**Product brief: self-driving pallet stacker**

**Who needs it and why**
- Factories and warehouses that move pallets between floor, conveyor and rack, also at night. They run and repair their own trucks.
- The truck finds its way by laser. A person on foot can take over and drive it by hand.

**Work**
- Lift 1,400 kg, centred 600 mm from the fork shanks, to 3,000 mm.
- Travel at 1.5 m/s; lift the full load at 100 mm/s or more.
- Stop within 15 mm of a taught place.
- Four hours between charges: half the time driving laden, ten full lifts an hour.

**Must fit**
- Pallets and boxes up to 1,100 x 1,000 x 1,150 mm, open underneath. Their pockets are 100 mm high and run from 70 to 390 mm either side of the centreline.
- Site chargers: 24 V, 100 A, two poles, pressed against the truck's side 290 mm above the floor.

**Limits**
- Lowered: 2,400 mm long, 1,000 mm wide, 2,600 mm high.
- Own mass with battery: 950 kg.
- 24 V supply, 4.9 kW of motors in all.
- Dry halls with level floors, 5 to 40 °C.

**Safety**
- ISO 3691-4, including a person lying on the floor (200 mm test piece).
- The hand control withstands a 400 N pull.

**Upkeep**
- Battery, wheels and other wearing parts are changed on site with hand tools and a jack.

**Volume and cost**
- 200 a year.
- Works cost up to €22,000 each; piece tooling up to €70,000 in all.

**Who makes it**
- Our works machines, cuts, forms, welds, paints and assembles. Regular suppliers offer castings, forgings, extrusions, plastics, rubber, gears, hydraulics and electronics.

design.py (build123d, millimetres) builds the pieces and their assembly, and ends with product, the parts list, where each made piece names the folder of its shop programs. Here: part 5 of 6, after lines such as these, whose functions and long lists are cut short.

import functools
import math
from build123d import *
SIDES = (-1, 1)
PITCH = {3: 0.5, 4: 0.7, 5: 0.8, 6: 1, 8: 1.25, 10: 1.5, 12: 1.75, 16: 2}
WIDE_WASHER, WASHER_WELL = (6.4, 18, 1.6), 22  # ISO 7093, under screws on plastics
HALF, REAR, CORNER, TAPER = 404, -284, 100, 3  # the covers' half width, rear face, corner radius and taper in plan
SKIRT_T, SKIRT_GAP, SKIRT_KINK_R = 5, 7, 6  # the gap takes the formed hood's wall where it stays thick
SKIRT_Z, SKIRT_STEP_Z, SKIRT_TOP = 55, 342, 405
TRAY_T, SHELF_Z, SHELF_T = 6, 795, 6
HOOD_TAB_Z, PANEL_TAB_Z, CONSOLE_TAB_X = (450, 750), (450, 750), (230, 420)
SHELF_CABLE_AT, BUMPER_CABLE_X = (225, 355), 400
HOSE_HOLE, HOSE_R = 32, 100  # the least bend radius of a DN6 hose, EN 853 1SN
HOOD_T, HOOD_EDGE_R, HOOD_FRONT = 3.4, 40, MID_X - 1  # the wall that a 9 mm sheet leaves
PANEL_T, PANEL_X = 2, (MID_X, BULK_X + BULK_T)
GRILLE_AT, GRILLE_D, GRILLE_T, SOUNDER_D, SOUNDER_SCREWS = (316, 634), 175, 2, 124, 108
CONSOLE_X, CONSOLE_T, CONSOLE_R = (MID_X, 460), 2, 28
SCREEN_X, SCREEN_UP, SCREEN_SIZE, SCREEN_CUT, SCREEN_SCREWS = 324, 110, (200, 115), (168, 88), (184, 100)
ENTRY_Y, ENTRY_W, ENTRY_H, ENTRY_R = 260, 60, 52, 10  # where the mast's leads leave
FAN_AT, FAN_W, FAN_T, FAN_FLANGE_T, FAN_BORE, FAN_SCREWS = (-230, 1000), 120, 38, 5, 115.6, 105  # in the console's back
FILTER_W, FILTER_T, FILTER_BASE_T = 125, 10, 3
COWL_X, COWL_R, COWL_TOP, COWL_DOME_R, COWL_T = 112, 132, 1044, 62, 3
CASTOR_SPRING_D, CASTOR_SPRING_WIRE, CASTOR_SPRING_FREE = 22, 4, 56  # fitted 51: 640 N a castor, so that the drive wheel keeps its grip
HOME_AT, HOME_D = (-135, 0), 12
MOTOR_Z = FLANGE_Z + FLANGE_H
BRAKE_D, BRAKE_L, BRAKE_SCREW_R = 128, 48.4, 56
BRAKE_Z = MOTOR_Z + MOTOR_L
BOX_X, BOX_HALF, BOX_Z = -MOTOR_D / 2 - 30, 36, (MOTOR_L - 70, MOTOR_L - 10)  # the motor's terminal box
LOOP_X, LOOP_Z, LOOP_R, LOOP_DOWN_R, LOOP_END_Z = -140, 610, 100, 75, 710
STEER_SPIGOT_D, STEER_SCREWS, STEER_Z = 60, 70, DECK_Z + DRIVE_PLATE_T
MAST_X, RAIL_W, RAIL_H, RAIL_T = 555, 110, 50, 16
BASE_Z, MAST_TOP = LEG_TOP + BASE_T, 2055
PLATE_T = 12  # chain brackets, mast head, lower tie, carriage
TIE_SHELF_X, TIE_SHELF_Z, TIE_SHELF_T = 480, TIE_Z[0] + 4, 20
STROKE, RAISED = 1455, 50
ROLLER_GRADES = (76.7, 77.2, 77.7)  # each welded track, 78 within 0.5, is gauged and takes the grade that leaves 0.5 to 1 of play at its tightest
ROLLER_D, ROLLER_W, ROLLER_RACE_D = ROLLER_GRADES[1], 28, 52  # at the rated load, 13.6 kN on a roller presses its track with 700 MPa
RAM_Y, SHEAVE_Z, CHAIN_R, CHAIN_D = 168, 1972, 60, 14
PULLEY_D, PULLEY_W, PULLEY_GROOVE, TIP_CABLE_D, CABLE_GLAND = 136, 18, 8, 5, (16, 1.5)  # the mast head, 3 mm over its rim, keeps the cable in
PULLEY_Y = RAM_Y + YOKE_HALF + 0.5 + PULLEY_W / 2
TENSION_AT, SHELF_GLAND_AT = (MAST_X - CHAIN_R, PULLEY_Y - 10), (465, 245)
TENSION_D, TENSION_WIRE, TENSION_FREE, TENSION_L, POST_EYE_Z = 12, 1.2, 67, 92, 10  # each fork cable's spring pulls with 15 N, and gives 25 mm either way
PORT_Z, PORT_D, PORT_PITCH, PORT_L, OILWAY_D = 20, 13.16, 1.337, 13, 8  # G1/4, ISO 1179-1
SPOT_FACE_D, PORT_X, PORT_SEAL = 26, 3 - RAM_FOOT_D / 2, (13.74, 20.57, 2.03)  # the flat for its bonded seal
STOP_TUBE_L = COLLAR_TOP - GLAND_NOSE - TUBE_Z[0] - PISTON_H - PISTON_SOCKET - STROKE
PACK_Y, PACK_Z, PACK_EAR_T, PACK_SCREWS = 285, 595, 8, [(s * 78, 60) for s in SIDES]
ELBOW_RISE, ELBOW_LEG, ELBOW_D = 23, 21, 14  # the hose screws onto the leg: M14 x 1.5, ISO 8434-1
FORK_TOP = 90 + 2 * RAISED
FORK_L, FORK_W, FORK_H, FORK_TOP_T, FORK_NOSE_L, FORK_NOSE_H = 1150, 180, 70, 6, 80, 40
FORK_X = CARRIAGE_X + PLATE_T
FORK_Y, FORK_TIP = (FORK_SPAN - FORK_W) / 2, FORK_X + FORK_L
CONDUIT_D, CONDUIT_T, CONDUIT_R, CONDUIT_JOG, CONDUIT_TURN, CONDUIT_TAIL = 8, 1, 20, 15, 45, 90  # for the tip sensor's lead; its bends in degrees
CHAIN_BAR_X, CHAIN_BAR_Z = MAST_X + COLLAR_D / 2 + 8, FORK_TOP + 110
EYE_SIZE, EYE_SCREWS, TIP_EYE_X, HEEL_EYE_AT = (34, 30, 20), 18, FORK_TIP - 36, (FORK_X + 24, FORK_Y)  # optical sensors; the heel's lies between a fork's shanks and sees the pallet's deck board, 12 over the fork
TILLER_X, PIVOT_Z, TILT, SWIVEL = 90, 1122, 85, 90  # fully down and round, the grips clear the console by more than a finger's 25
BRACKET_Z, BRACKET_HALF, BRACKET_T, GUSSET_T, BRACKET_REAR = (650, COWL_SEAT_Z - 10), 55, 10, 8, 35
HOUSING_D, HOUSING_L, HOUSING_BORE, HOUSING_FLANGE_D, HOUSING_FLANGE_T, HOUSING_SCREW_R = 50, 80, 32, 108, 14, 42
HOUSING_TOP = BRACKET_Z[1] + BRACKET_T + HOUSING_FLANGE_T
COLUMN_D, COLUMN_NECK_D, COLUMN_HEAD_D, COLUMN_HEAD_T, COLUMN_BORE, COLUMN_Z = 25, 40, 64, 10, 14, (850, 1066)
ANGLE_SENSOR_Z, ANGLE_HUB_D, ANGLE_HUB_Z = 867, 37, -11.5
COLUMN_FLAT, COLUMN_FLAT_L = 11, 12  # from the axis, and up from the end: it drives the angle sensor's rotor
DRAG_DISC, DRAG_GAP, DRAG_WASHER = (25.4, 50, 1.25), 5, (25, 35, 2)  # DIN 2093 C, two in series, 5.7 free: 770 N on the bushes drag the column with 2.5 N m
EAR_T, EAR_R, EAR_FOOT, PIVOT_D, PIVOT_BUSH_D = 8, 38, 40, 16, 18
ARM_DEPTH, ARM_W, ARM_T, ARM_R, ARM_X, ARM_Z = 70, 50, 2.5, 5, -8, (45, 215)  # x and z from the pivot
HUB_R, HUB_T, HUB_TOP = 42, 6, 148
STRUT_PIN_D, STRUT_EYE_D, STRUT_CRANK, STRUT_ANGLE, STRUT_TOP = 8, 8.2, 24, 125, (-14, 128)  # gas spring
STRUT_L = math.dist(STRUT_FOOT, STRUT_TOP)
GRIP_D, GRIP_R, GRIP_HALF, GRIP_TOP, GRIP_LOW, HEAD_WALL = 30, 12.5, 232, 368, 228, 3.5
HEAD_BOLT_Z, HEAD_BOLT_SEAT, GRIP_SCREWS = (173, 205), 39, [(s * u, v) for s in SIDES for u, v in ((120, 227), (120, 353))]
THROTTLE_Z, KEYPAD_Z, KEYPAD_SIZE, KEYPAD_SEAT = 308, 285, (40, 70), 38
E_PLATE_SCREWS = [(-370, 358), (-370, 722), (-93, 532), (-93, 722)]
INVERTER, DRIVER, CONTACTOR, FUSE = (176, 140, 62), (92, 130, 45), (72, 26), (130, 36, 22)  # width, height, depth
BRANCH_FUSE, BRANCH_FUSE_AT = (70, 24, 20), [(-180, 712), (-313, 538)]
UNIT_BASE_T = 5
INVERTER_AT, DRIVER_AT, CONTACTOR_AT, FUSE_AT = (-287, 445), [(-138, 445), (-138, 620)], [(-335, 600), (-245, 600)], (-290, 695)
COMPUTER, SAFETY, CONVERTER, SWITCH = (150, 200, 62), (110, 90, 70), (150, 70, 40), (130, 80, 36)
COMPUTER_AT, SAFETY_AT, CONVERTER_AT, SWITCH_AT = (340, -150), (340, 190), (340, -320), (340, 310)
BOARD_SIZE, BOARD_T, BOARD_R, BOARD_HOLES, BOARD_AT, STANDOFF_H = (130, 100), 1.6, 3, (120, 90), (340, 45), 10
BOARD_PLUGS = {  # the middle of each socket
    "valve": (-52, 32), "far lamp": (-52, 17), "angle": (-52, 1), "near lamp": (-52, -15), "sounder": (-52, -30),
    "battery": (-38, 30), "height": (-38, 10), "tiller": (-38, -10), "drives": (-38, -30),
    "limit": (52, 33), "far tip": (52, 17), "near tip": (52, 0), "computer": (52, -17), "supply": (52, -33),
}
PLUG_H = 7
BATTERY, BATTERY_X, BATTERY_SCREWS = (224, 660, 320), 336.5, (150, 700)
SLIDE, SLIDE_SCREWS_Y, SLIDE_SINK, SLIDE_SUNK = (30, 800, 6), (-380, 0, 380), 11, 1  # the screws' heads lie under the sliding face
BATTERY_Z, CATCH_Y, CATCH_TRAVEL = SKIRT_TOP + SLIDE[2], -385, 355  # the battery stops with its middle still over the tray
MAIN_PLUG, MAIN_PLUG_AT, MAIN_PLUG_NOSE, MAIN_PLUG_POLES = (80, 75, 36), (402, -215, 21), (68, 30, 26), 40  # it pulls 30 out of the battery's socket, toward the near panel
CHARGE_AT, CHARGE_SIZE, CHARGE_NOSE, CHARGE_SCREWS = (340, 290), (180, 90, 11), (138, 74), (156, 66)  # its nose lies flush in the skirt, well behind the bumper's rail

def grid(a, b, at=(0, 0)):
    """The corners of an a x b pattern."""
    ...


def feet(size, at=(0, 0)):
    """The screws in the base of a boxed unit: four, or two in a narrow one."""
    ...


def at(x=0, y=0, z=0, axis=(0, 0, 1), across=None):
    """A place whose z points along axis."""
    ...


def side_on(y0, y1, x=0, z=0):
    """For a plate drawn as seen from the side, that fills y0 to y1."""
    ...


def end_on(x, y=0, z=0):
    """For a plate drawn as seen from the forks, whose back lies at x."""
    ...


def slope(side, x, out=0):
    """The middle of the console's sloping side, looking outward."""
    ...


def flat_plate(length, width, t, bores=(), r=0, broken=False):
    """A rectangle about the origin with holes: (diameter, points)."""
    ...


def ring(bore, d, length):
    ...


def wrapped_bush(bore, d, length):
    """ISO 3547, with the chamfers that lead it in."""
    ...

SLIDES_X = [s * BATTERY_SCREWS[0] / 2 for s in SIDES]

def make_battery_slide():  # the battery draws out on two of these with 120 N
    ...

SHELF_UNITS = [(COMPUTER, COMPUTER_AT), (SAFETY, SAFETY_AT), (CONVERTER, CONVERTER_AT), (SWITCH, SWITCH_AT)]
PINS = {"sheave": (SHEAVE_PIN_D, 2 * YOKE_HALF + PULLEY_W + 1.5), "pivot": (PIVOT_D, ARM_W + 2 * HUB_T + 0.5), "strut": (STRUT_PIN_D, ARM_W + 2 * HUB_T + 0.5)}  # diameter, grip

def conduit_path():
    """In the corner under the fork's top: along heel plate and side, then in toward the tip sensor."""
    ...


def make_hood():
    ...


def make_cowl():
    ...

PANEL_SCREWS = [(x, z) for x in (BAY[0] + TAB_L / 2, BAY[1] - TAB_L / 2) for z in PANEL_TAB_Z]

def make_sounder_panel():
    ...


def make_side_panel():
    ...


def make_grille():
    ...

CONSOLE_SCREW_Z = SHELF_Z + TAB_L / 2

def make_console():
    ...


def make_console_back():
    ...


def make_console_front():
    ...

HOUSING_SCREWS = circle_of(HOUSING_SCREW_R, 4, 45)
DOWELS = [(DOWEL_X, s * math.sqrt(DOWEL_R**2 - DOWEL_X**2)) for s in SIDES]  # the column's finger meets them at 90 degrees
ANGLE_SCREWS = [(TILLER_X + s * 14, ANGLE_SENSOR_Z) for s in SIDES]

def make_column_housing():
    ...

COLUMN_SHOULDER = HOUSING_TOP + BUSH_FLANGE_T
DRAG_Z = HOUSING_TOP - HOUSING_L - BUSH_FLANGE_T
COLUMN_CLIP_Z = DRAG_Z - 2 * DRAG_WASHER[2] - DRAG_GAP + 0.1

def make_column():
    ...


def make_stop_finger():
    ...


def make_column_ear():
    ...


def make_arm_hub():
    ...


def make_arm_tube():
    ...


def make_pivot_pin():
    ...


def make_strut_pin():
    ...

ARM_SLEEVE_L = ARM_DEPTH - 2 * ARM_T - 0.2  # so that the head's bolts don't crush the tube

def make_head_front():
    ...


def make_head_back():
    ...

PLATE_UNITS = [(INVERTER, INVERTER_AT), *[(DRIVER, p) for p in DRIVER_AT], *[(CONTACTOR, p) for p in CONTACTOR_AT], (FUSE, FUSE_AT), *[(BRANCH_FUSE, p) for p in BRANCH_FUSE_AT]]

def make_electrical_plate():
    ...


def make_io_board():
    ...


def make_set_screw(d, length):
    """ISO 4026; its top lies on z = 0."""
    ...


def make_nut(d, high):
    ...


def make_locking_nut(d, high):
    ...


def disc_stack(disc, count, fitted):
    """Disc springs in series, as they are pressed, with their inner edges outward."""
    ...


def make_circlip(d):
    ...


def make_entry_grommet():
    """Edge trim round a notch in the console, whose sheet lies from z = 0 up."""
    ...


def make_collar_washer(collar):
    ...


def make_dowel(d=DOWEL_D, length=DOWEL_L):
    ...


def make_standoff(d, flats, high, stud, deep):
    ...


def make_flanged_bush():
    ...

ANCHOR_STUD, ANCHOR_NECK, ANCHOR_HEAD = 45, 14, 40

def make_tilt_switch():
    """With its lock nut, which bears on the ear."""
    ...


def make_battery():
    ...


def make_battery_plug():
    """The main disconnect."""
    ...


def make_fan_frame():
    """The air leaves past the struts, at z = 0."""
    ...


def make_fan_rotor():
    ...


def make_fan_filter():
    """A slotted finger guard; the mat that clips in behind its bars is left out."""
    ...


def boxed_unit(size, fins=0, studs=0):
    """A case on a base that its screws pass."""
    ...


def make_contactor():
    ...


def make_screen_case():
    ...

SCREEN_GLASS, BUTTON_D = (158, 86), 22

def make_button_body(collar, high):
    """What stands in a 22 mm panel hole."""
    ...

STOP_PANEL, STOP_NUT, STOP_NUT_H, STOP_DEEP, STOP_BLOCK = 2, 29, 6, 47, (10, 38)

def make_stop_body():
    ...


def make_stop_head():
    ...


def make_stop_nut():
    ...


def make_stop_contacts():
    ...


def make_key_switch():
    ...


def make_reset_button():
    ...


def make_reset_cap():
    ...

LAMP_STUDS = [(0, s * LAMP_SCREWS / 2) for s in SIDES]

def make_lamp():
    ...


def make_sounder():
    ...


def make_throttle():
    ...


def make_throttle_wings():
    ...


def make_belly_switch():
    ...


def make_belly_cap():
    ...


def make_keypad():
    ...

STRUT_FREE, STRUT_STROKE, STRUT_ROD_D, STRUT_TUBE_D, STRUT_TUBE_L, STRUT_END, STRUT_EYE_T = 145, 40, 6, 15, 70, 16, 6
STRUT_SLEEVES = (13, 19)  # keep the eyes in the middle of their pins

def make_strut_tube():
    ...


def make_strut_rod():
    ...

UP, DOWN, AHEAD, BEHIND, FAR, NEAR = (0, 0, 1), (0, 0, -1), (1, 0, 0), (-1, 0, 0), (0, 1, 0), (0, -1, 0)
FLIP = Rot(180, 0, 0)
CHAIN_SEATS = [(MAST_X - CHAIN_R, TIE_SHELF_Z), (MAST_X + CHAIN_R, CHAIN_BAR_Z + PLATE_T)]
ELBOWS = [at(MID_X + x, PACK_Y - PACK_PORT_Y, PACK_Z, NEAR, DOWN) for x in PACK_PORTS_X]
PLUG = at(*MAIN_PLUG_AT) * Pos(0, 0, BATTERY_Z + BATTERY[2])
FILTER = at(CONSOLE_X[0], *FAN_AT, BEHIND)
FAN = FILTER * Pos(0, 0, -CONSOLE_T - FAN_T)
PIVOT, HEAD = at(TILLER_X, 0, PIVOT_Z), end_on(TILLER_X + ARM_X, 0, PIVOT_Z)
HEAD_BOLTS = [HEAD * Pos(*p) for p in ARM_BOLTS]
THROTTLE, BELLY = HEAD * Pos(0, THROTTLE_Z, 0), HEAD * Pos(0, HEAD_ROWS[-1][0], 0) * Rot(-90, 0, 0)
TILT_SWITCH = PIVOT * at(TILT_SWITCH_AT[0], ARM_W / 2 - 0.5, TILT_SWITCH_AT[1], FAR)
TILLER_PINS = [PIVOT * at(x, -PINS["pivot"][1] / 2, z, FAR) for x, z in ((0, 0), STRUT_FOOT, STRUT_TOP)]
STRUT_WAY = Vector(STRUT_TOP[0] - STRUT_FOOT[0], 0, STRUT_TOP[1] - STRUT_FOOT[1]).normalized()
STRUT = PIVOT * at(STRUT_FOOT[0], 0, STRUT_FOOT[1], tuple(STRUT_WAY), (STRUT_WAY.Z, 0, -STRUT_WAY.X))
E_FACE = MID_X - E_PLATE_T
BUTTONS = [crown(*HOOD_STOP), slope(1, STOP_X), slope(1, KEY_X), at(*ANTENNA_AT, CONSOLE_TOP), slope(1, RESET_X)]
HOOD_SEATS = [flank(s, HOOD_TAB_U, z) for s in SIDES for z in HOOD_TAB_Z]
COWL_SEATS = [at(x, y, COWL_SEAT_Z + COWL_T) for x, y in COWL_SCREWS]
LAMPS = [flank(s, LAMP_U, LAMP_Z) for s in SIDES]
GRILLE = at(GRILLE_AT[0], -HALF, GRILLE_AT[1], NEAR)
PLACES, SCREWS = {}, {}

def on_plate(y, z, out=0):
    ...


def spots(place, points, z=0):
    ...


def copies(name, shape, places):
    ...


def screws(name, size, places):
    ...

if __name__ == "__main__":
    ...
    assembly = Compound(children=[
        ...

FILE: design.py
        *copies("Rotor set screw", make_set_screw(4, 6), [at(TILLER_X - COLUMN_FLAT - 6, 0, ANGLE_SENSOR_Z + ANGLE_HUB_Z, BEHIND)]),  # Rotor set screw
        *screws("Angle sensor screw", "ISO4762 M4x16", [at(x, BRACKET_HALF, z, FAR) for x, z in ANGLE_SCREWS]),  # Angle sensor screw
        *copies("Column housing", make_column_housing(), [at(TILLER_X, 0, HOUSING_TOP)]),  # Column housing
        *screws("Housing screw", "ISO10642 M6x25", spots(at(TILLER_X, 0, HOUSING_TOP), HOUSING_SCREWS)),  # Housing screw
        *copies("Column bush", make_flanged_bush(), [at(TILLER_X, 0, HOUSING_TOP), at(TILLER_X, 0, HOUSING_TOP - HOUSING_L, DOWN)]),  # Column bush
        *copies("Stop dowel", make_dowel(), spots(at(TILLER_X, 0, HOUSING_TOP - HOUSING_FLANGE_T), DOWELS)),  # Stop dowel
        *copies("Column", make_column(), [at(TILLER_X)]),  # Column
        *copies("Stop finger", make_stop_finger(), [at(TILLER_X, 0, COLUMN_SHOULDER + 1)]),  # Stop finger
        *copies("Drag washer", ring(*DRAG_WASHER), [at(TILLER_X, 0, DRAG_Z - k * (DRAG_WASHER[2] + DRAG_GAP), DOWN) for k in (0, 1)]),  # Drag washer
        *copies("Drag spring", disc_stack(DRAG_DISC, 2, DRAG_GAP), [at(TILLER_X, 0, DRAG_Z - DRAG_WASHER[2], DOWN)]),  # Drag spring
        *copies("Column circlip", make_circlip(COLUMN_D), [at(TILLER_X, 0, COLUMN_CLIP_Z - 0.1, DOWN)]),  # Column circlip
        *copies("Column ear", make_column_ear(), [PIVOT * side_on(s * (ARM_W / 2 - 0.5), s * (ARM_W / 2 - 0.5 - EAR_T)) for s in SIDES]),  # Column ear
        *copies("Tilt switch", make_tilt_switch(), [TILT_SWITCH]),  # Tilt switch
        *copies("Arm hub", make_arm_hub(), [PIVOT * side_on(s * ARM_W / 2, s * (ARM_W / 2 + HUB_T)) for s in SIDES]),  # Arm hub
        *copies("Pivot bush", wrapped_bush(PIVOT_D, PIVOT_BUSH_D, HUB_T), [PIVOT * at(0, s * ARM_W / 2, 0, (0, s, 0)) for s in SIDES]),  # Pivot bush
        *copies("Arm tube", make_arm_tube(), [PIVOT * Pos(ARM_X, 0, ARM_Z[0])]),  # Arm tube
        *copies("Pivot pin", make_pivot_pin(), TILLER_PINS[:1]),  # Pivot pin
        *copies("Pivot circlip", make_circlip(PIVOT_D), [TILLER_PINS[0] * Pos(0, 0, PINS["pivot"][1] + 0.05)]),  # Pivot circlip
        *copies("Strut pin", make_strut_pin(), TILLER_PINS[1:]),  # Strut pin
        *copies("Strut circlip", make_circlip(STRUT_PIN_D), [p * Pos(0, 0, PINS["strut"][1] + 0.05) for p in TILLER_PINS[1:]]),  # Strut circlip
        *copies("Gas spring rod", make_strut_rod(), [STRUT]),  # Gas spring rod
        *copies("Gas spring tube", make_strut_tube(), [STRUT * Pos(0, 0, STRUT_L)]),  # Gas spring tube
        *copies("Lower eye sleeve", ring(STRUT_EYE_D, 12, STRUT_SLEEVES[0]), [STRUT * at(0, s * (STRUT_EYE_T / 2 + 0.25), 0, (0, s, 0)) for s in SIDES]),  # Lower eye sleeve
        *copies("Upper eye sleeve", ring(STRUT_EYE_D, 12, STRUT_SLEEVES[1]), [STRUT * at(0, s * (STRUT_EYE_T / 2 + 0.25), STRUT_L, (0, s, 0)) for s in SIDES]),  # Upper eye sleeve
        *copies("Arm sleeve", ring(6.4, 10, ARM_SLEEVE_L), [p * Pos(0, 0, -ARM_SLEEVE_L / 2) for p in HEAD_BOLTS]),  # Arm sleeve
        *copies("Head front", make_head_front(), [HEAD]),  # Head front
        *copies("Head back", make_head_back(), [HEAD * Rot(0, 180, 0)]),  # Head back
        *copies("Head washer", ring(*WIDE_WASHER), [p * turn * Pos(0, 0, HEAD_BOLT_SEAT) for turn in (Pos(), FLIP) for p in HEAD_BOLTS]),  # Head washer
        *screws("Head bolt", "ISO4762 M6x90", [p * Pos(0, 0, HEAD_BOLT_SEAT + WIDE_WASHER[2]) for p in HEAD_BOLTS]),  # Head bolt
        *copies("Head nut", make_locking_nut(6, 5.2), [p * FLIP * Pos(0, 0, HEAD_BOLT_SEAT + WIDE_WASHER[2]) for p in HEAD_BOLTS]),  # Head nut
        *screws("Grip screw", "TAPPING 3.5x13", spots(HEAD, GRIP_SCREWS, HEAD_WALL)),  # Grip screw
        *copies("Throttle", make_throttle(), [THROTTLE]),  # Throttle
        *copies("Throttle wings", make_throttle_wings(), [THROTTLE]),  # Throttle wings
        *copies("Belly switch", make_belly_switch(), [BELLY]),  # Belly switch
        *copies("Belly cap", make_belly_cap(), [BELLY]),  # Belly cap
        *copies("Keypad", make_keypad(), [HEAD * Pos(0, KEYPAD_Z, KEYPAD_SEAT)]),  # Keypad

        *copies("Electrical plate", make_electrical_plate(), [end_on(E_FACE)]),  # Electrical plate
        *screws("Electrical plate screw", "ISO4762 M6x12", [on_plate(y, z) for y, z in E_PLATE_SCREWS]),  # Electrical plate screw
        *copies("Traction inverter", boxed_unit(INVERTER, studs=5), [on_plate(*INVERTER_AT)]),  # Traction inverter
        *copies("Steering drive", boxed_unit(DRIVER, fins=5), [on_plate(*DRIVER_AT[0])]),  # Steering drive
        *copies("Pump controller", boxed_unit(DRIVER, studs=3), [on_plate(*DRIVER_AT[1])]),  # Pump controller
        *copies("Contactor", make_contactor(), [on_plate(*p) for p in CONTACTOR_AT]),  # Contactor
        *copies("Fuse", boxed_unit(FUSE, studs=3), [on_plate(*FUSE_AT)]),  # Fuse
        *copies("Control fuse", boxed_unit(BRANCH_FUSE, studs=2), [on_plate(*BRANCH_FUSE_AT[0])]),  # Control fuse
        *copies("Steering fuse", boxed_unit(BRANCH_FUSE, studs=2), [on_plate(*BRANCH_FUSE_AT[1])]),  # Steering fuse
        *screws("Controller screw", "ISO4762 M5x10", [on_plate(y, z, UNIT_BASE_T) for size, place in PLATE_UNITS for y, z in feet(size, place)]),  # Controller screw
        *copies("Computer", boxed_unit(COMPUTER, fins=13), [at(*COMPUTER_AT, SHELF_Z)]),  # Computer
        *copies("Safety controller", boxed_unit(SAFETY), [at(*SAFETY_AT, SHELF_Z)]),  # Safety controller
        *copies("Converter", boxed_unit(CONVERTER, fins=4), [at(*CONVERTER_AT, SHELF_Z)]),  # Converter
        *copies("Ethernet switch", boxed_unit(SWITCH), [at(*SWITCH_AT, SHELF_Z)]),  # Ethernet switch
        *screws("Shelf screw", "ISO4762 M5x10", [at(x, y, SHELF_Z + UNIT_BASE_T) for size, place in SHELF_UNITS for x, y in feet(size, place)]),  # Shelf screw
        *copies("Standoff", make_standoff(3, 5.5, STANDOFF_H, 6, 7), spots(at(*BOARD_AT, SHELF_Z), grid(*BOARD_HOLES))),  # Standoff
        *copies("IO board", make_io_board(), [at(*BOARD_AT, SHELF_Z + STANDOFF_H)]),  # IO board
        *screws("Board screw", "ISO7045 M3x6", spots(at(*BOARD_AT, SHELF_Z + STANDOFF_H + BOARD_T), grid(*BOARD_HOLES))),  # Board screw
        *copies("Battery slide", make_battery_slide(), [at(BATTERY_X + x, 0, SKIRT_TOP) for x in SLIDES_X]),  # Battery slide
        *screws("Slide screw", "ISO10642 M4x12", [at(BATTERY_X + x, y, BATTERY_Z - SLIDE_SUNK) for x in SLIDES_X for y in SLIDE_SCREWS_Y]),  # Slide screw
        *copies("Battery", make_battery(), [at(BATTERY_X, 0, BATTERY_Z)]),  # Battery
        *screws("Battery screw", "ISO4762 M8x16", spots(at(BATTERY_X, 0, BATTERY_Z + 4), grid(*BATTERY_SCREWS))),  # Battery screw
        *screws("Catch screw", "ISO4762 M5x8", [at(BATTERY_X, CATCH_Y, SKIRT_TOP)]),  # Catch screw
        *copies("Battery plug", make_battery_plug(), [PLUG]),  # Battery plug

        *copies("Console", make_console(), [at()]),  # Console
        *copies("Console back", make_console_back(), [end_on(CONSOLE_X[0])]),  # Console back
        *copies("Console front", make_console_front(), [end_on(CONSOLE_X[1] - CONSOLE_T)]),  # Console front
        *copies("Entry grommet", make_entry_grommet(), [end_on(CONSOLE_X[1] - CONSOLE_T, s * ENTRY_Y, SHELF_Z) for s in SIDES]),  # Entry grommet
        *copies("Fan frame", make_fan_frame(), [FAN]),  # Fan frame
        *copies("Fan rotor", make_fan_rotor(), [FAN]),  # Fan rotor
        *copies("Fan filter", make_fan_filter(), [FILTER]),  # Fan filter
        *screws("Fan screw", "ISO4762 M4x16", spots(FILTER, grid(FAN_SCREWS, FAN_SCREWS), FILTER_BASE_T)),  # Fan screw
        *copies("Fan nut", make_locking_nut(4, 3.2), [p * FLIP for p in spots(FAN, grid(FAN_SCREWS, FAN_SCREWS), FAN_T - FAN_FLANGE_T)]),  # Fan nut
        *copies("Screen case", make_screen_case(), [slope(-1, SCREEN_X)]),  # Screen case
        *copies("Screen glass", flat_plate(*SCREEN_GLASS, 2), [slope(-1, SCREEN_X, 6)]),  # Screen glass
        *screws("Screen screw", "ISO4762 M4x8", [p * FLIP for p in spots(slope(-1, SCREEN_X, -CONSOLE_T), grid(*SCREEN_SCREWS))]),  # Screen screw
        *copies("Stop button", make_stop_body(), BUTTONS[:2]),  # Stop button
        *copies("Stop button nut", make_stop_nut(), [p * Pos(0, 0, STOP_PANEL - t) for p, t in zip(BUTTONS, (HOOD_T + 0.05, CONSOLE_T))]),  # Stop button nut
        *copies("Stop button contacts", make_stop_contacts(), BUTTONS[:2]),  # Stop button contacts
        *copies("Stop button head", make_stop_head(), BUTTONS[:2]),  # Stop button head
        *copies("Key switch", make_key_switch(), BUTTONS[2:3]),  # Key switch
        *copies("Antenna", make_button_body(56, 22), BUTTONS[3:4]),  # Antenna
        *copies("Reset button", make_reset_button(), BUTTONS[4:]),  # Reset button
        *copies("Reset cap", make_reset_cap(), BUTTONS[4:]),  # Reset cap
        *copies("Panel nut", make_nut(BUTTON_D, 5), [p * Pos(0, 0, -CONSOLE_T) * FLIP for p in BUTTONS[2:]]),  # Panel nut
        *copies("Hood", make_hood(), [at()]),  # Hood
        *copies("Marker lamp", make_lamp(), LAMPS),  # Marker lamp
        *copies("Lamp washer", ring(4.3, 9, 0.8), [q * FLIP for p in LAMPS for q in spots(p, LAMP_STUDS, -HOOD_T)]),  # Lamp washer

        *copies("Lamp nut", make_locking_nut(4, 3.2), [p * Pos(0, 0, 0.8) for p in PLACES["Lamp washer"]]),  # Lamp nut
        *copies("Cowl", make_cowl(), [at(COWL_X)]),  # Cowl
        *copies("Cover washer", ring(*WIDE_WASHER), COWL_SEATS),  # Cover washer
        *screws("Cowl screw", "ISO4762 M6x16", [p * Pos(0, 0, WIDE_WASHER[2]) for p in COWL_SEATS]),  # Cowl screw
        *copies("Sounder panel", make_sounder_panel(), [side_on(-HALF, PANEL_T - HALF)]),  # Sounder panel
        *copies("Side panel", make_side_panel(), [side_on(HALF, HALF - PANEL_T)]),  # Side panel
        *copies("Grille", make_grille(), [GRILLE]),  # Grille
        *copies("Sounder", make_sounder(), [GRILLE * Pos(0, 0, -PANEL_T) * FLIP]),  # Sounder
        *screws("Grille screw", "ISO7380 M4x12", spots(GRILLE, grid(SOUNDER_SCREWS, SOUNDER_SCREWS), GRILLE_T)),  # Grille screw
        *copies("Hood washer", make_collar_washer(HOOD_T), HOOD_SEATS),  # Hood washer
        *screws("Hood screw", "ISO7380 M6x12", [p * Pos(0, 0, WIDE_WASHER[2]) for p in HOOD_SEATS]),  # Hood screw
        *screws("Panel screw", "ISO7380 M6x10", [at(x, s * HALF, z, (0, s, 0)) for s in SIDES for x, z in PANEL_SCREWS]),  # Panel screw
        *screws("Console screw", "ISO7380 M6x10", [at(x, s * HALF, CONSOLE_SCREW_Z, (0, s, 0)) for s in SIDES for x in CONSOLE_TAB_X]),  # Console screw
    ])

    def c(name, *numbers):
        """These copies of a piece, or all."""
        return [f"{name}-{k}" for k in numbers or range(1, len(PLACES[name]) + 1)]

    def every(*names):
        return [copy for name in names for copy in c(name)]

    def half(name, k):
        """The near (1) or far (2) half of a piece's copies."""
        names = c(name)
        return names[(k - 1) * len(names) // 2:k * len(names) // 2]

    def place_of(copy):
        name, _, k = copy.rpartition("-")
        return Plane(PLACES[name][int(k) - 1])

    def rounded(vector):
        return [round(v, 5) for v in vector]

    def made(material, finish, *names):
        return {name: {"folder": name.lower().replace(" ", "_"), "material": material, "finish": finish} for name in names}

    def bought(what, material, finish, grams, threads=()):
        return {"bought": what, "material": material, "finish": finish, "grams": grams, **({"threads": list(threads)} if threads else {})}

    def tapped(d, z0, z1, points=((0, 0),), on=Plane.XY, male=False, pitch=None):
        return [{"male": male, "d": d, "pitch": pitch or PITCH[d], "from": rounded(on.from_local_coords((x, y, z0))), "to": rounded(on.from_local_coords((x, y, z1)))} for x, y in points]

    def joined(kind, ones, others):
        """Each of ones with each of others."""
        return [[a, b, kind] for a in ones for b in others]

    def paired(kind, ones, others):
        return [[a, b, kind] for a, b in zip(ones, others)]

    def hinge(name, on, moves, place, **more):
        plane = place if isinstance(place, Plane) else Plane(place)
        return {"name": name, "type": "hinge", "on": on, "moves": moves, "at": rounded(plane.origin), "axis": rounded(plane.z_dir), **more}

    def put(names, way=None, travel=0, **more):
        return {"put": names, **({"from": rounded(way), "travel": travel} if way else {}), **more}

    def inward(names, travel=None, sign=1):
        """Each comes in along its own axis; those that are parallel share a step."""
        ways = {}
        for copy in names:
            ways.setdefault(tuple(rounded(place_of(copy).z_dir * sign)), []).append(copy)
        size = SCREWS.get(names[0].rpartition("-")[0], "")
        return [put(some, way, travel or float(size.split("x")[-1]) + 5) for way, some in ways.items()]

    def group(name, *steps):
        return {"group": name, "steps": [s for step in steps for s in (step if isinstance(step, list) else [step])]}

    def sideways(k):
        return (NEAR, FAR)[k - 1]

    S235, S355 = "mild steel S235", "structural steel S355"
    GREY, BLACK, ORANGE, TAN = "#333338 paint", "#1d1d1f paint", "#c8400a paint", "#b0905a plastic"
    GEARBOX = "vertical helical and spiral bevel gearbox 24:1, 500 N m, oil filled, taper roller bearings, lip seal"  # sized for the brake's 384 N m
    MOTOR = "AC traction motor 24 V 1.5 kW, 3000 rpm"
    STEERING = "servo motor 24 V 400 W with planetary gear 40:1 and absolute safety encoder"
    SLEW = "sealed crossed roller bearing RU178, 115 x 240 x 28, twelve through holes in each ring, static 135 kN"
    BRAKE = "spring-applied brake 16 N m, 24 V, bore 20, 128 x 48.4"
    CASTOR = f"stabiliser castor with a swing arm on two coil springs {CASTOR_SPRING_WIRE} x {CASTOR_SPRING_D}, free {CASTOR_SPRING_FREE}, 100 x 40 polyurethane, 300 kg"
    WHEEL = "drive wheel 230 x 75, polyurethane on cast iron, five bolts"
    ROLLER = f"sealed mast guide roller bearing 35 x {ROLLER_D} x 28, sold in grades from {ROLLER_GRADES[0]} to {ROLLER_GRADES[-1]}, static 57 kN"
    SPRING = "gas spring with eyes 6/15, stroke 40, length 145, 350 N, oil damped to 30 mm/s on extension, eyes bored 8.1"
    ENCODER = "safety encoder, sine and cosine, 1024 periods, hollow shaft 12 with a flat, 24 V"
    ANGLE = "hollow-shaft magnetic angle sensor, two separate channels that run opposite ways, bore 25 with a flat, 24 V"
    BUTTERFLY = "butterfly throttle unit, Hall sensor, self-centring, CAN, 24 V"
    REVERSER = "belly reversing switch, sprung, 2 contacts, 24 V"
    RESET = "push button 22 mm, momentary, flush, 1 NO"
    LIDAR = "navigation lidar 360 degrees, 24 V 36 W, Ethernet"
    SCREEN = "touch screen 7 inch, 24 V 6 W, Ethernet, with brass inserts"
    STOP = "emergency stop button 22 mm, 40 mm head, twist release, 2 NC"
    CHARGER = "charging contact plate, 2 poles, 100 A"
    BLOWER = "axial fan 120 x 120 x 38, 24 V, 185 m3/h"
    CLIP = "cable clip DIN 3016, 25 x 15, long legs, rubber-lined, M6"
    BARREL = tapped(BUTTON_D, -14, 0, male=True, pitch=1.5)
    WHEELS = [f"load wheel {k}" for k in range(1, 5)]
    LIFT = (-RAISED, STROKE - RAISED)

    def ram(k):
        one = lambda name: c(name, k)
        return [
            group(f"barrel {k}", put(one("Ram tube")), put(one("Ram foot"), DOWN, 20), put(one("Ram collar"), UP, 20), put(one("Port seal"), BEHIND, 5), put(one("Burst valve"), BEHIND, 20)),
            group(f"gland {k}", put(one("Ram gland")), *[put(one(name), in_place="opened") for name in ("Rod seal", "Wiper", "Gland O-ring")]),
            group(f"plunger {k}", put(one("Ram rod")), put(one("Stop tube"), DOWN, STOP_TUBE_L + 5), put(one("Ram piston"), DOWN, 10), inward(one("Piston screw"))),
            group(f"ram {k}", put([f"@barrel {k}"]), put([f"@plunger {k}"], UP, 1620), put([f"@gland {k}"], UP, 130), inward(half("Gland screw", k))),
            put([f"@ram {k}"], UP, 30),
        ]

    def bogie(k):
        steps = []
        for w in (2 * k - 1, 2 * k):
            bearing = lambda n: inward(c("Wheel bearing inner", n) + c("Wheel bearing outer", n), 35)
            steps.append(group(f"wheel {w}", put(c("Load wheel", w)), bearing(2 * w - 1), inward(c("Wheel axle", w), 120, -1), bearing(2 * w), inward(c("Wheel shim", 2 * w - 1, 2 * w), 15)))
        rockers = [group(f"rocker {r}", put(c("Rocker", r)), inward(c("Rocker bush", r), 12)) for r in (2 * k - 1, 2 * k)]
        out, back = sideways(k), sideways(3 - k)
        return steps + rockers + [
            group(f"bogie {k}", put([f"@rocker {2 * k - 1}"]), put([f"@wheel {2 * k - 1}"], back, 20), put([f"@wheel {2 * k}"], back, 20), put([f"@rocker {2 * k}"], back, 20)),
            put([f"@bogie {k}"], DOWN, 90), put(c("Bogie pin", k), out, 160), put(half("Bogie set screw", k), UP, 30),
        ]

    def rollers(*numbers):
        return [s for n in numbers for s in inward(c("Roller inner ring", n) + c("Guide roller", n), 30)] + inward(c("Pad shim", *numbers), 5) + inward(c("Side pad", *numbers), 20)

    def sheave(k):
        return [
            group(f"sheave {k}", put(c("Sheave", k)), inward(c("Sheave bush", k), 35)), put([f"@sheave {k}"], AHEAD, 120), put(c("Cable pulley", k), AHEAD, 120),
            *inward(c("Sheave pin", k), 85, -1), *inward(c("Sheave circlip", k), 8),
        ]

    def anchors(*numbers):
        return [s for n in numbers for s in (group(f"anchor {n}", put(c("Chain anchor", n)), put(c("Anchor lock nut", n), DOWN, 60)), put([f"@anchor {n}"], UP, 50), {"put": c("Anchor nut", n), "path": [[0, 0, PLATE_T - ANCHOR_STUD - 1], [-100, 0, 0]]})]

    def scanner(k):
        springs = c("Levelling spring", *range(3 * k + 1, 3 * k + 4))
        return [group(f"scanner {k}", put(c("Corner scanner", k)), put(springs, UP, 10), put(c("Scanner bracket", k), UP, 10), inward(half("Scanner screw", k))), put([f"@scanner {k}"], DOWN, 230)]

    def clip(k):
        return inward(c("Clip band", k) + c("Clip liner", k), 10) + inward(c("Clip screw", k))

    def stop_button(k):
        return inward(c("Stop button", k) + c("Stop button head", k), 30) + inward(c("Stop button nut", k), 20, -1) + inward(c("Stop button contacts", k), 10, -1)

    # Screws in the drive, the rams, the chain brackets and the tiller go in with a medium-strength thread locker.
    order = [
        # the chassis weldment
        put(c("Leg")), put(c("Leg cheek", 1, 3), NEAR, 20), put(c("Leg cheek", 2, 4), FAR, 20), put(c("Leg bridge") + c("Down stop"), UP, 20),
        put(c("Bulkhead"), UP, 40), put(c("Mid wall"), UP, 40), put(c("Battery tray"), UP, 400), put(c("Weld nut"), AHEAD, 10), put(c("Mast base"), UP, 20),
        group("deck", put(c("Deck")), put(c("Gear guard"), DOWN, 20), put(every("Castor bracket", "Skirt stay"), DOWN, 20)), put(["@deck"], BEHIND, 50), put(c("Skirt"), BEHIND, 800),
        put(c("Foot guard", 1), NEAR, 120), put(c("Foot guard", 2), FAR, 120), put(c("Outer rail"), UP, 30), put(c("Mast block"), UP, 130),
        put(c("Post", 1), NEAR, 100), put(c("Post", 2), FAR, 100), put(c("Post cap"), UP, 20),
        group("tie", put(c("Outer tie")), put(c("Tie shelf"), AHEAD, 100)), put(["@tie"], BEHIND, 30), put(c("Guard lug"), BEHIND, 20),
        *inward(c("Cover tab", *range(1, 13)), 20), put(c("Shelf"), UP, 20), put(c("Cover tab", *range(13, 17)), UP, 20),
        # under the body
        put(c("Limit switch", 2), BEHIND, 25), put(c("Shelf grommet"), UP, 15), put(c("Deck grommet"), UP, 20), put(c("Hose grommet"), AHEAD, 15), put(c("Window trim"), AHEAD, 15), put(c("Bumper"), BEHIND, 800), *inward(c("Bumper screw")), put(every("Charging block", "Plus contact", "Minus contact"), NEAR, 20), *inward(c("Charging block screw")),
        *[put([f"Castor {part}-{k}" for part in ("plate", "fork", "arm", "wheel")] + half("Castor spring", k), DOWN, 130) for k in (1, 2)], *inward(c("Castor screw")),
        *scanner(1), *scanner(2), *inward(c("Scanner bracket screw")), *bogie(1), *bogie(2),
        # the drive, built on a bench
        group("gearbox", put(every("Gearbox case", "Gearbox input", "Gearbox layshaft", "Gearbox axle", "Axle bearing", "Layshaft bearing")), put(every("Wheel centre", "Drive tyre"), NEAR, 60), inward(c("Wheel bolt")), put(c("Locating dowel", 3), UP, 20), put(c("Steering gear"), UP, 90), put(c("Steering stop", 3), UP, 25)),
        group("drive", put(c("Drive plate")), put(c("Steering stop", 1, 2), DOWN, 15), put(every("Slewing outer ring", "Slewing inner ring"), DOWN, 20), inward(c("Outer ring screw")), put(["@gearbox"], DOWN, 70), put(c("Motor flange"), UP, 40), inward(c("Inner ring screw")),
              put(every("Motor housing", "Motor stator", "Motor rotor"), UP, 70), inward(c("Motor screw")), put(every("Brake body", "Brake disc"), UP, 80), inward(c("Brake screw")), put(every("Motor encoder", "Encoder hub"), UP, 30), inward(c("Encoder screw")),
              put(every("Steering motor", "Steering shaft"), UP, 80), inward(c("Steering motor screw")), put(c("Steering pinion"), DOWN, 40), put(c("Pinion washer"), DOWN, 10), inward(c("Pinion screw")), put(c("Home switch"), UP, 50),
              put(c("Cable stay"), BEHIND, 10), inward(c("Cable stay screw")), clip(1)),
        put(c("Locating dowel", 1, 2), UP, 15), put(["@drive"], UP, 420), *inward(c("Drive plate bolt")),
        # rams, mast and carriage
        *ram(1), *ram(2), put(c("Height encoder"), UP, 20), *inward(c("Height encoder screw")),
        group("carriage", put(c("Carriage plate")), put(c("Roller plate"), BEHIND, 20), put(c("Chain bar"), BEHIND, 130), put(c("Fork side"), AHEAD, 40), put(c("Heel plate"), AHEAD, 40), put(c("Fork top"), UP, 450), put(c("Fork nose"), AHEAD, 140), put(c("Fork conduit"), DOWN, 70),
              inward(c("Roller stub", 5, 6, 7, 8), 15), rollers(5, 6, 7, 8), put(c("Optical sensor", 1, 2), DOWN, 50), inward(c("Tip sensor screw")), put(c("Optical sensor", 3), UP, 20), inward(c("Heel sensor screw")), put(c("Heel grommet"), AHEAD, 20), anchors(3, 4), put(c("Cable gland", 3, 4), UP, 15), put(c("Wire eye"), DOWN, 15)),
        group("head", put(c("Mast head")), put(c("Head tie"), DOWN, 20), put(c("Yoke cheek"), DOWN, 20), put(c("Yoke foot"), DOWN, 20)),
        group("inner mast", put(["@head"]), put(c("Inner rail"), DOWN, 250), put(c("Lower tie"), BEHIND, 20), inward(c("Roller stub", 1, 2, 3, 4), 15), rollers(1, 2, 3, 4), put(["@carriage"], DOWN, 600)),
        put(c("Cable gland", 1, 2), UP, 15), put(["@inner mast"], UP, 1950), *inward(c("Rod screw"), 240), *sheave(1), *sheave(2),
        *[step for k in (1, 2) for step in (group(f"chain bracket {k}", put(c("Chain bracket", k)), anchors(k), put(c("Spring post", k), UP, 15)), {"put": [f"@chain bracket {k}"], "path": [[0, 0, -70], [-170, 0, 0]]})], {"put": c("Chain bracket bolt"), "path": [[0, 0, 85], [-150, 0, 0]]}, *inward(c("Bleed screw"), 15),
        put(c("Cable spring"), in_place="opened"), put(c("Cable clamp"), in_place="threaded"),
        # electronics, power pack, controllers and tiller
        put(every("Computer", "Safety controller", "Converter", "Ethernet switch"), UP, 20), *inward(c("Shelf screw")), put(c("Standoff"), UP, 12), put(c("IO board"), UP, 10), *inward(c("Board screw")),
        put(c("Power pack"), BEHIND, 60), *inward(c("Power pack bolt")), *inward(c("Port elbow"), 15),
        group("controllers", put(c("Electrical plate")), put(every("Traction inverter", "Steering drive", "Pump controller", "Contactor", "Fuse", "Control fuse", "Steering fuse"), BEHIND, 20), inward(c("Controller screw"))),
        put(["@controllers"], UP, 460), *inward(c("Electrical plate screw")),
        group("bracket", put(c("Bracket back")), put(every("Bracket gusset", "Cable arm"), BEHIND, 20), put(c("Bracket top"), UP, 20), put(every("Angle sensor", "Angle rotor"), BEHIND, 100), inward(c("Angle sensor screw"))),
        put(["@bracket"], UP, 160), *inward(c("Bracket bolt")), *clip(2),
        group("column", put(c("Column")), put(c("Column ear"), UP, 20), put(c("Stop finger"), DOWN, 150), {"put": c("Tilt switch"), "path": [[0, -EAR_T - 1, 0], [40, 0, 0]]}),
        group("swivel", put(c("Column housing")), inward(c("Column bush"), 30), put(c("Stop dowel"), UP, 20), put(["@column"], UP, 150), put(c("Drag washer", 1), DOWN, 45), put(c("Drag spring"), DOWN, 45), put(c("Drag washer", 2), DOWN, 40), put(c("Column circlip"), DOWN, 40)),
        put(["@swivel"], UP, 120), put(c("Rotor set screw"), BEHIND, 10), *[{"put": half("Housing screw", k), "path": [[0, 0, 45], [0, -s * 100, 0]]} for k, s in enumerate(SIDES, 1)],
        group("arm", put(c("Arm tube")), put(c("Arm hub", 1), NEAR, 20), put(c("Arm hub", 2), FAR, 20), inward(c("Pivot bush"), 12), put(every("Gas spring rod", "Gas spring tube"), -STRUT_WAY, 200), put(c("Upper eye sleeve"), UP, 100), put(c("Arm sleeve", 1), UP, 60), put(c("Arm sleeve", 2), UP, 30), put(c("Strut pin", 2), NEAR, 75), put(c("Strut circlip", 2), FAR, 8),
              put(c("Head back"), BEHIND, 50), put(every("Throttle", "Throttle wings"), AHEAD, 50), put(every("Belly switch", "Belly cap"), AHEAD, 50), put(c("Head front"), AHEAD, 50), inward(c("Head washer"), 20), inward(c("Head bolt")), inward(c("Head nut"), 20), inward(c("Grip screw")), put(c("Keypad"), AHEAD, 15)),
        put(["@arm"], UP, 100), put(c("Lower eye sleeve"), BEHIND, 40), put(c("Pivot pin") + c("Strut pin", 1), NEAR, 75), put(c("Pivot circlip") + c("Strut circlip", 1), FAR, 8),
        # guard and scanner post
        group("guard", put(c("Guard strip")), put(c("Cross wire"), BEHIND, 10), put(c("Upright wire") + c("Limit plate"), BEHIND, 10), put(c("Limit switch", 1), BEHIND, 25)),
        put(["@guard"], BEHIND, 30), put(c("Pane standoff"), BEHIND, 15), put(c("Guard pane"), BEHIND, 25), put(c("Pane washer"), BEHIND, 10), *inward(c("Guard screw")),
        group("stay", put(c("Stay foot")), put(c("Stay side"), BEHIND, 20), put(c("Stay web"), BEHIND, 100), put(c("Stay seat"), UP, 20), put(c("Levelling spring", 1, 2, 3), UP, 10), put(c("Lidar mount"), UP, 10), inward(c("Levelling screw")),
              put(every("Lidar body", "Lidar head"), BEHIND, 100), inward(c("Lidar screw")), put(c("Lidar plug"), DOWN, 15)),
        put(["@stay"], BEHIND, 30), *inward(c("Stay screw")),
        # battery and covers
        put(c("Battery slide"), NEAR, 820), *inward(c("Slide screw")), put(c("Battery"), NEAR, 800), *inward(c("Battery screw", 1, 3)), *inward(c("Battery screw", 2, 4)), *inward(c("Catch screw")), put(c("Battery plug"), NEAR, MAIN_PLUG_NOSE[1] + 5),
        group("console", put(c("Console")), put(c("Console back"), BEHIND, 20), put(c("Console front"), AHEAD, 20), put(c("Entry grommet"), DOWN, 60), inward(every("Screen case", "Screen glass"), 45), inward(c("Screen screw")),
              stop_button(2), inward(every("Key switch", "Antenna"), 50), inward(every("Reset button", "Reset cap"), 50), inward(c("Panel nut"), 50),
              put(every("Fan frame", "Fan rotor"), AHEAD, 20), put(c("Fan filter"), BEHIND, 10), inward(c("Fan screw")), [{"put": half("Fan nut", k), "path": [[10, 0, 0], [0, s * 20, 0]]} for k, s in enumerate(SIDES, 1)]),
        put(["@console"], UP, 120), *inward(c("Console screw")),
        group("hood", put(c("Hood")), inward(c("Marker lamp"), 20), inward(c("Lamp washer"), 15), inward(c("Lamp nut"), 15), stop_button(1)),
        {"put": ["@hood"], "path": [[0, 0, 35], [-20, 0, 0], [0, 0, 55], [-600, 0, 0]]}, put(c("Cowl"), BEHIND, 260), *inward(c("Cover washer"), 90), *inward(c("Hood washer"), 10), *inward(c("Hood screw")), *inward(c("Cowl screw"), 90),
        group("sounder", put(c("Sounder panel")), put(c("Sounder"), FAR, 10), put(c("Grille"), NEAR, 10), inward(c("Grille screw"))),
        put(["@sounder"], NEAR, 70), put(c("Side panel"), FAR, 20), *inward(c("Panel screw")), put(c("Load"), AHEAD, 1200),
    ]

    def over_sheave(y):
        turns = [(math.cos(a), math.sin(a)) for a in map(math.radians, range(0, 181, 30))]
        return [["inner mast", rounded((MAST_X - CHAIN_R * cos, y, SHEAVE_Z + CHAIN_R * sin)), rounded((sin, 0, cos))] for cos, sin in turns]

    def chain(s):
        way = lambda body, x, z, heading: [body, [MAST_X + x, s * RAM_Y, z], list(heading)]
        fixed, hanging = (z + ANCHOR_NECK + ANCHOR_HEAD for _, z in CHAIN_SEATS)
        return {"d": CHAIN_D, "finish": "blackened steel", "through": [way("chassis", -CHAIN_R, fixed, UP), *over_sheave(s * RAM_Y), way("carriage", CHAIN_R, hanging, DOWN)]}

    def lead(d, finish, *way, r=None):
        """A cable along these corners, bent at the radius r or at three and a quarter diameters; a body's name holds for the corners after it."""
        body, corners = "chassis", []
        for item in way:
            if isinstance(item, str):
                body = item
            else:
                corners.append((body, Vector(item)))
        headings = [(b - a).normalized() for (_, a), (_, b) in zip(corners, corners[1:])]
        through = [(*corners[0], headings[0])]
        for (body, corner), before, after in zip(corners[1:], headings, headings[1:]):
            back = (r or 3.25 * d) * math.tan(math.radians(before.get_angle(after)) / 2)
            through += [(body, corner - before * back, before), (body, corner + after * back, after)] if back > 0.5 else [(body, corner, after)]
        through.append((*corners[-1], headings[-1]))
        return {"d": d, "finish": finish, "through": [[body, [round(v, 1) for v in point], [round(v, 3) for v in heading]] for body, point, heading in through]}

    def on(place, *points):
        return [(place * Pos(*point)).position for point in points]

    def socket(name, z):
        """Down onto a socket of the board, from this height."""
        x, y = (a + b for a, b in zip(BOARD_AT, BOARD_PLUGS[name]))
        return (x, y, z), (x, y, SHELF_Z + STANDOFF_H + BOARD_T + PLUG_H)

    def tip_lead(s):
        """Up behind the guard, in a slack loop from the gland to the spring's clamp, over the pulley and through the fork's conduit."""
        y, under, name = s * PULLEY_Y, FORK_TOP - FORK_TOP_T - CONDUIT_D / 2, ("near tip", "far tip")[s > 0]
        back, front = MAST_X - CHAIN_R, MAST_X + CHAIN_R
        mouth, *bends, end = [Vector(FORK_X + u, s * (FORK_Y + v), under) for u, v in conduit_path()]
        middle = end.X + (FORK_Y - abs(end.Y)) / math.tan(math.radians(CONDUIT_TURN))
        gland, clamp = s * SHELF_GLAND_AT[1], TIE_SHELF_Z + POST_EYE_Z + TENSION_L
        climb = lead(TIP_CABLE_D, SIGNAL, *socket(name, 872)[::-1], (432, 45 + s * 30, 872), (432, gland, 832), (MAST_LANE, gland, 832), (MAST_LANE, gland, 1855), (455, s * 205, 1855), (455, s * 205, 1792), (back, y, 1792), (back, y, clamp + 9))
        fork = lead(TIP_CABLE_D, SIGNAL, "carriage", (front, y, CHAIN_BAR_Z + PLATE_T), (front, y, CHAIN_BAR_Z - 20), (front + 7, mouth.Y, under + 40), (front + 7, mouth.Y, under), *bends, (middle, s * FORK_Y, under), (TIP_EYE_X - EYE_SIZE[0] / 2, s * FORK_Y, under))
        return {**climb, "through": climb["through"] + over_sheave(y) + fork["through"]}

    def drive_lead(d, finish, spot, before, after):
        """From the steered drive through both clips. spot: its place in the bundle, toward the loop's inside and across."""
        inside, y = spot
        top = LOOP_Z + 2 * LOOP_R
        turning = lead(d, finish, "steering", *before, (LOOP_X + 5 * d, y, LOOP_Z + inside), (LOOP_X, y, LOOP_Z + inside))
        loop = [["steering", rounded(point), list(heading)] for point, heading in (((LOOP_X - LOOP_R + inside, y, LOOP_Z + LOOP_R), UP), ((LOOP_X, y, top - inside), AHEAD), ((-LOOP_DOWN_R, y, top - inside), AHEAD))]
        fixed = lead(d, finish, (-inside, y, top - LOOP_DOWN_R), (-inside, y, after[0][2]), *after)
        return {**turning, "through": turning["through"] + loop + fixed["through"]}

    def hose(elbow, knee_z, *way):
        """Down from its elbow, aslant through the mid wall's window, and level into a ram's burst valve."""
        start, = on(elbow, (ELBOW_LEG, 0, ELBOW_RISE))
        return lead(14, HOSE, start, (start.X, start.Y, knee_z), *way, (HOSE_X, *way[-1][1:]), r=HOSE_R)

    def safety(y, z):
        """Straight in from the drive's side to a terminal of the safety controller."""
        return (140, y, z), (SAFETY_AT[0] - SAFETY[0] / 2 + 14, y, z)

    PLUS, MINUS, PHASE, SIGNAL, NET, HOSE = "red rubber", "black rubber", "orange rubber", "#2a2a2e rubber", "green rubber", "black rubber"
    LUG_X, RISER_X, MAST_LANE = 115, 168, SHELF_GLAND_AT[0]  # over the inverter's studs, up between the tiller's gussets, and behind the guard
    BOX_TOP, HOSE_Z, HOSE_X = MOTOR_Z + BOX_Z[1], BASE_Z + PORT_Z, MAST_X + PORT_X - PORT_SEAL[2] - 24
    KEY, SCREEN_BACK = BUTTONS[2], slope(-1, SCREEN_X, -32)
    POLES = on(PLUG, *[(s * MAIN_PLUG_POLES / 2, -MAIN_PLUG[1], -8) for s in SIDES])
    PHASES, THIN = [(2.9, -5), (-5.8, 0), (2.9, 5)], [(-4.6, -8), (9.2, 0), (-4.6, 8)]  # the drive's bundle: three phases, and a thin lead in each groove between them
    ENCODER_Z = BRAKE_Z + BRAKE_L + 14

    # Rails
    #   24 V main: battery, 210 Ah, by its plug (350 A, 450 A peak) and 70 mm2 to the common stud of the two fuses; 220 A, 410 A peak
    #   24 V drives: 160 A fuse and the first contactor; traction and steering, 100 A, 250 A peak, on 35 mm2
    #   24 V pump: 160 A fuse and the second contactor; 120 A, 160 A at the relief valve's pressure, on 35 mm2
    #   24 V key line: 15 A fuse and the key switch; logic and precharge of the three drives, and the converter. The key's second pole enables the battery, so with the key out nothing is live
    #   24 V control: isolated converter, 8 A; a lead each to computer, safety controller, switch, screen, lidar, fan and board; the scanners by way of the safety controller
    #   24 V forks: a self-resetting 0.2 A fuse on the board, for the two tip leads
    #   5 V and 3.3 V: a switching and a linear regulator on the IO board, 0.1 A
    # Drivers and inputs
    #   traction motor and its encoder: inverter, by torsion-rated leads (180 degrees a metre) in the loop over the motor
    #   brake: the inverter's output, in series with two contacts of the safety controller
    #   steering motor, its encoder and the home switch: steering drive, behind a 40 A fuse; 20 A, 50 A peak, on 6 mm2
    #   pump motor: pump controller; lowering valve, lamps and sounder: MOSFET outputs of the board
    #   fan: runs while the key is on. 90 m3/h go from its filter through console and hood to the vents, so that 550 W warm the hood by 13 K and the console by 3
    #   fork tip, heel and upper limit sensors, and the tiller angle's first channel: inputs of the board; tiller head, height encoder, battery and drives: CAN, a star that is terminated on the board
    #   stop buttons, reset, bumper, corner scanners, belly and tilt switches, both encoders of the drive, the tiller angle's second channel, the height encoder's two safe channels, lower limit switch and oil pressure: safety controller, with Ethernet to the computer
    # Stops and limits
    #   a scanner's field, switched by speed and steering angle, stops the truck on its motor, with the contactors closed
    #   buttons, bumper and faults stop it on two channels: the contactors, read back by their mirror contacts; and torque-off at inverter and steering drive, with brake and valve cut
    #   the safety controller allows 0.3 m/s forks first, with the forks over 300 or steered past 30 degrees, and stops the pump over 1,500 kg; from the oil pressure the computer adds the forks' droop, 26 mm at most
    #   full speed needs both channels of the height encoder and the lower limit switch to say that the forks are low; if they disagree, 0.3 m/s is latched
    #   by hand, the truck stops if the wheel's safety encoder does not follow the tiller's second channel to within 5 degrees, after the time that steering takes
    #   where a field is muted, at the charger or a tight station, 0.1 m/s is allowed, which the bumper can take
    # The harness is tied down every 150 mm and has plugs at hood and console; ties and plugs are left out
    cables = [
        # leaf chains AL544, 15.875 pitch, 4 x 4 lacing, 54 kN for a pull of 7.4 kN, drawn round; the height encoder's wire; hoses DN6, 225 bar, without their fittings
        *[chain(s) for s in SIDES],
        lead(1, "steel", (MAST_X + CHAIN_R, 0, BASE_Z + 82), "carriage", (MAST_X + CHAIN_R, 0, CHAIN_BAR_Z - POST_EYE_Z)),
        hose(ELBOWS[0], 405, (240, RAM_Y, 338), (370, RAM_Y, HOSE_Z)),
        hose(ELBOWS[1], 370, (220, 60, 355), (345, -RAM_Y, HOSE_Z)),
        # battery, fuses, contactors and controllers
        lead(15, PLUS, POLES[1], (POLES[1].X, -390, POLES[1].Z), (250, -390, POLES[1].Z), (250, -290, 759), (150, -290, 759), (150, -290, 701)),  # both lie in slack loops on the battery's lid
        lead(15, MINUS, POLES[0], (POLES[0].X, -370, POLES[0].Z), (282, -370, POLES[0].Z), (282, -236, 759), (LUG_X, -236, 759), (LUG_X, -235, 503)),
        lead(12, PLUS, (155, -316, 693), (155, -323, 650)),
        lead(12, PLUS, (155, -264, 693), (155, -257, 650)),
        lead(12, PLUS, (155, -347, 646), (LUG_X - 10, -347, 646), (LUG_X, -339, 503)),
        lead(12, PLUS, (159, -229, 646), (128, -190, 644), (128, -160, 646), (132, -138, 665)),
        lead(12, MINUS, (LUG_X, -231, 502), (LUG_X - 5, -205, 540), (LUG_X - 5, -205, 669), (132, -168, 669)),
        lead(6, PLUS, (LUG_X, -336, 501), (LUG_X, -326, 534), (156, -326, 534)),
        lead(6, PLUS, (156, -300, 534), (132, -300, 534), (132, -192, 534), (LUG_X, -192, 434), (LUG_X, -120, 434), (139, -120, 434)),
        lead(6, MINUS, (LUG_X, -235, 495), (LUG_X, -235, 456), (LUG_X - 10, -120, 456), (139, -120, 456)),
        *[lead(8, finish, (CHARGE_AT[0] + s * 8, HALF + SKIRT_GAP - CHARGE_SIZE[2], CHARGE_AT[1]), (CHARGE_AT[0] + s * 8, 372, CHARGE_AT[1]), (CHARGE_AT[0] + s * 8, 372, 748), (CHARGE_AT[0] + s * 8, 290, 748)) for s, finish in zip(SIDES, (PLUS, MINUS))],
        # motors
        *[drive_lead(10, PHASE, spot, [(-90, 14 * k, BOX_TOP)], [(50 - spot[0], spot[1] - 100, 660 - 1.3 * spot[1]), (48 - 2 * spot[0], -275 + 26 * k, 580), (LUG_X, -287 + 26 * k, 556), (LUG_X, -287 + 26 * k, 503)]) for k, spot in zip((-1, 0, 1), PHASES)],
        drive_lead(6, SIGNAL, THIN[0], [(-22, -19, ENCODER_Z), (-92, -26, ENCODER_Z)], [(58, -100, 672), (68, -200, 625), (68, -225, 520), (75, -262, 400), (122, -262, 400)]),
        lead(9, PHASE, (139, -150, 500), (115, -150, 500), (75, -180, 508), (52, -180, 508)),
        lead(6, SIGNAL, (139, -150, 478), (115, -150, 478), (75, -180, 490), (52, -180, 490)),
        lead(4, SIGNAL, (*HOME_AT, STEER_Z + 22), (*HOME_AT, 375), (-135, -190, 345), (-50, -238, 340), (100, -238, 340), (105, -138, 391), (139, -138, 391)),
        lead(12, PLUS, (132, -138, 673), (132, -138, 736.5), (60, -95, 736.5), (60, 160, 736.5), (80, 172, 813), (80, 261, 813)),
        lead(12, MINUS, (132, -112, 673), (132, -112, 722), (85, -55, 736.5), (85, 180, 736.5), (120, 190, 813), (120, 261, 813)),  # both are tied down on the cable arm
        lead(5, SIGNAL, (75, 155, PACK_Z), (75, 130, PACK_Z), (130, 130, 690), (RISER_X, 100, 828), (240, 150, 828), (299, 150, 828)),
        lead(5, SIGNAL, (320, 145, 850), (320, 110, 850), *socket("valve", 850)),
        # key line
        lead(6, PLUS, (150, -290, 697), (128, -290, 697), (135, -193, 708), (156, -193, 708)),
        lead(6, PLUS, (156, -167, 712), (156, -167, 854), (230, -167, 854), (240, -150, 950), *on(KEY, (6, 0, -130), (6, 0, -44))),
        lead(6, PLUS, *on(KEY, (-6, 0, -44), (-6, 0, -130)), (255, -325, 900), (255, -325, 815), (279, -325, 815)),
        lead(6, MINUS, (LUG_X - 4, -233, 495), (76, -208, 495), (76, -208, 800), (150, -310, 818), (279, -310, 818)),
        lead(4, PLUS, (279, -330, 808), (105, -332, 808), (98, -332, 400), (122, -332, 400)),
        lead(4, PLUS, (155, -213, 412), (155, -170, 412)),
        lead(4, PLUS, (160, -150, 510), (160, -150, 555)),
        lead(3, SIGNAL, *on(KEY, (0, -7, -44), (0, -7, -90)), (230, 330, 900), (SHELF_CABLE_AT[0] + 5, SHELF_CABLE_AT[1], 830), (SHELF_CABLE_AT[0] + 5, SHELF_CABLE_AT[1], 765), (270, 285, 752), (296.5, 285, 752)),
        # control supply, CAN and Ethernet
        lead(5, SIGNAL, (401, -305, 808), (420, -305, 808), (420, -225, 808), (401, -225, 808)),
        lead(5, SIGNAL, (401, -315, 818), (420, -315, 818), (420, -30, 850), *socket("supply", 850)),
        lead(5, SIGNAL, (401, -330, 804), (442, -330, 804), (442, 170, 804), (381, 170, 810)),
        lead(5, SIGNAL, (401, -340, 804), (450, -340, 804), (450, 335, 804), (391, 335, 810)),
        lead(5, SIGNAL, (401, -330, 826), (425, -330, 826), (425, -300, 930), *on(SCREEN_BACK, (40, 0, -40), (40, 0, 0))),
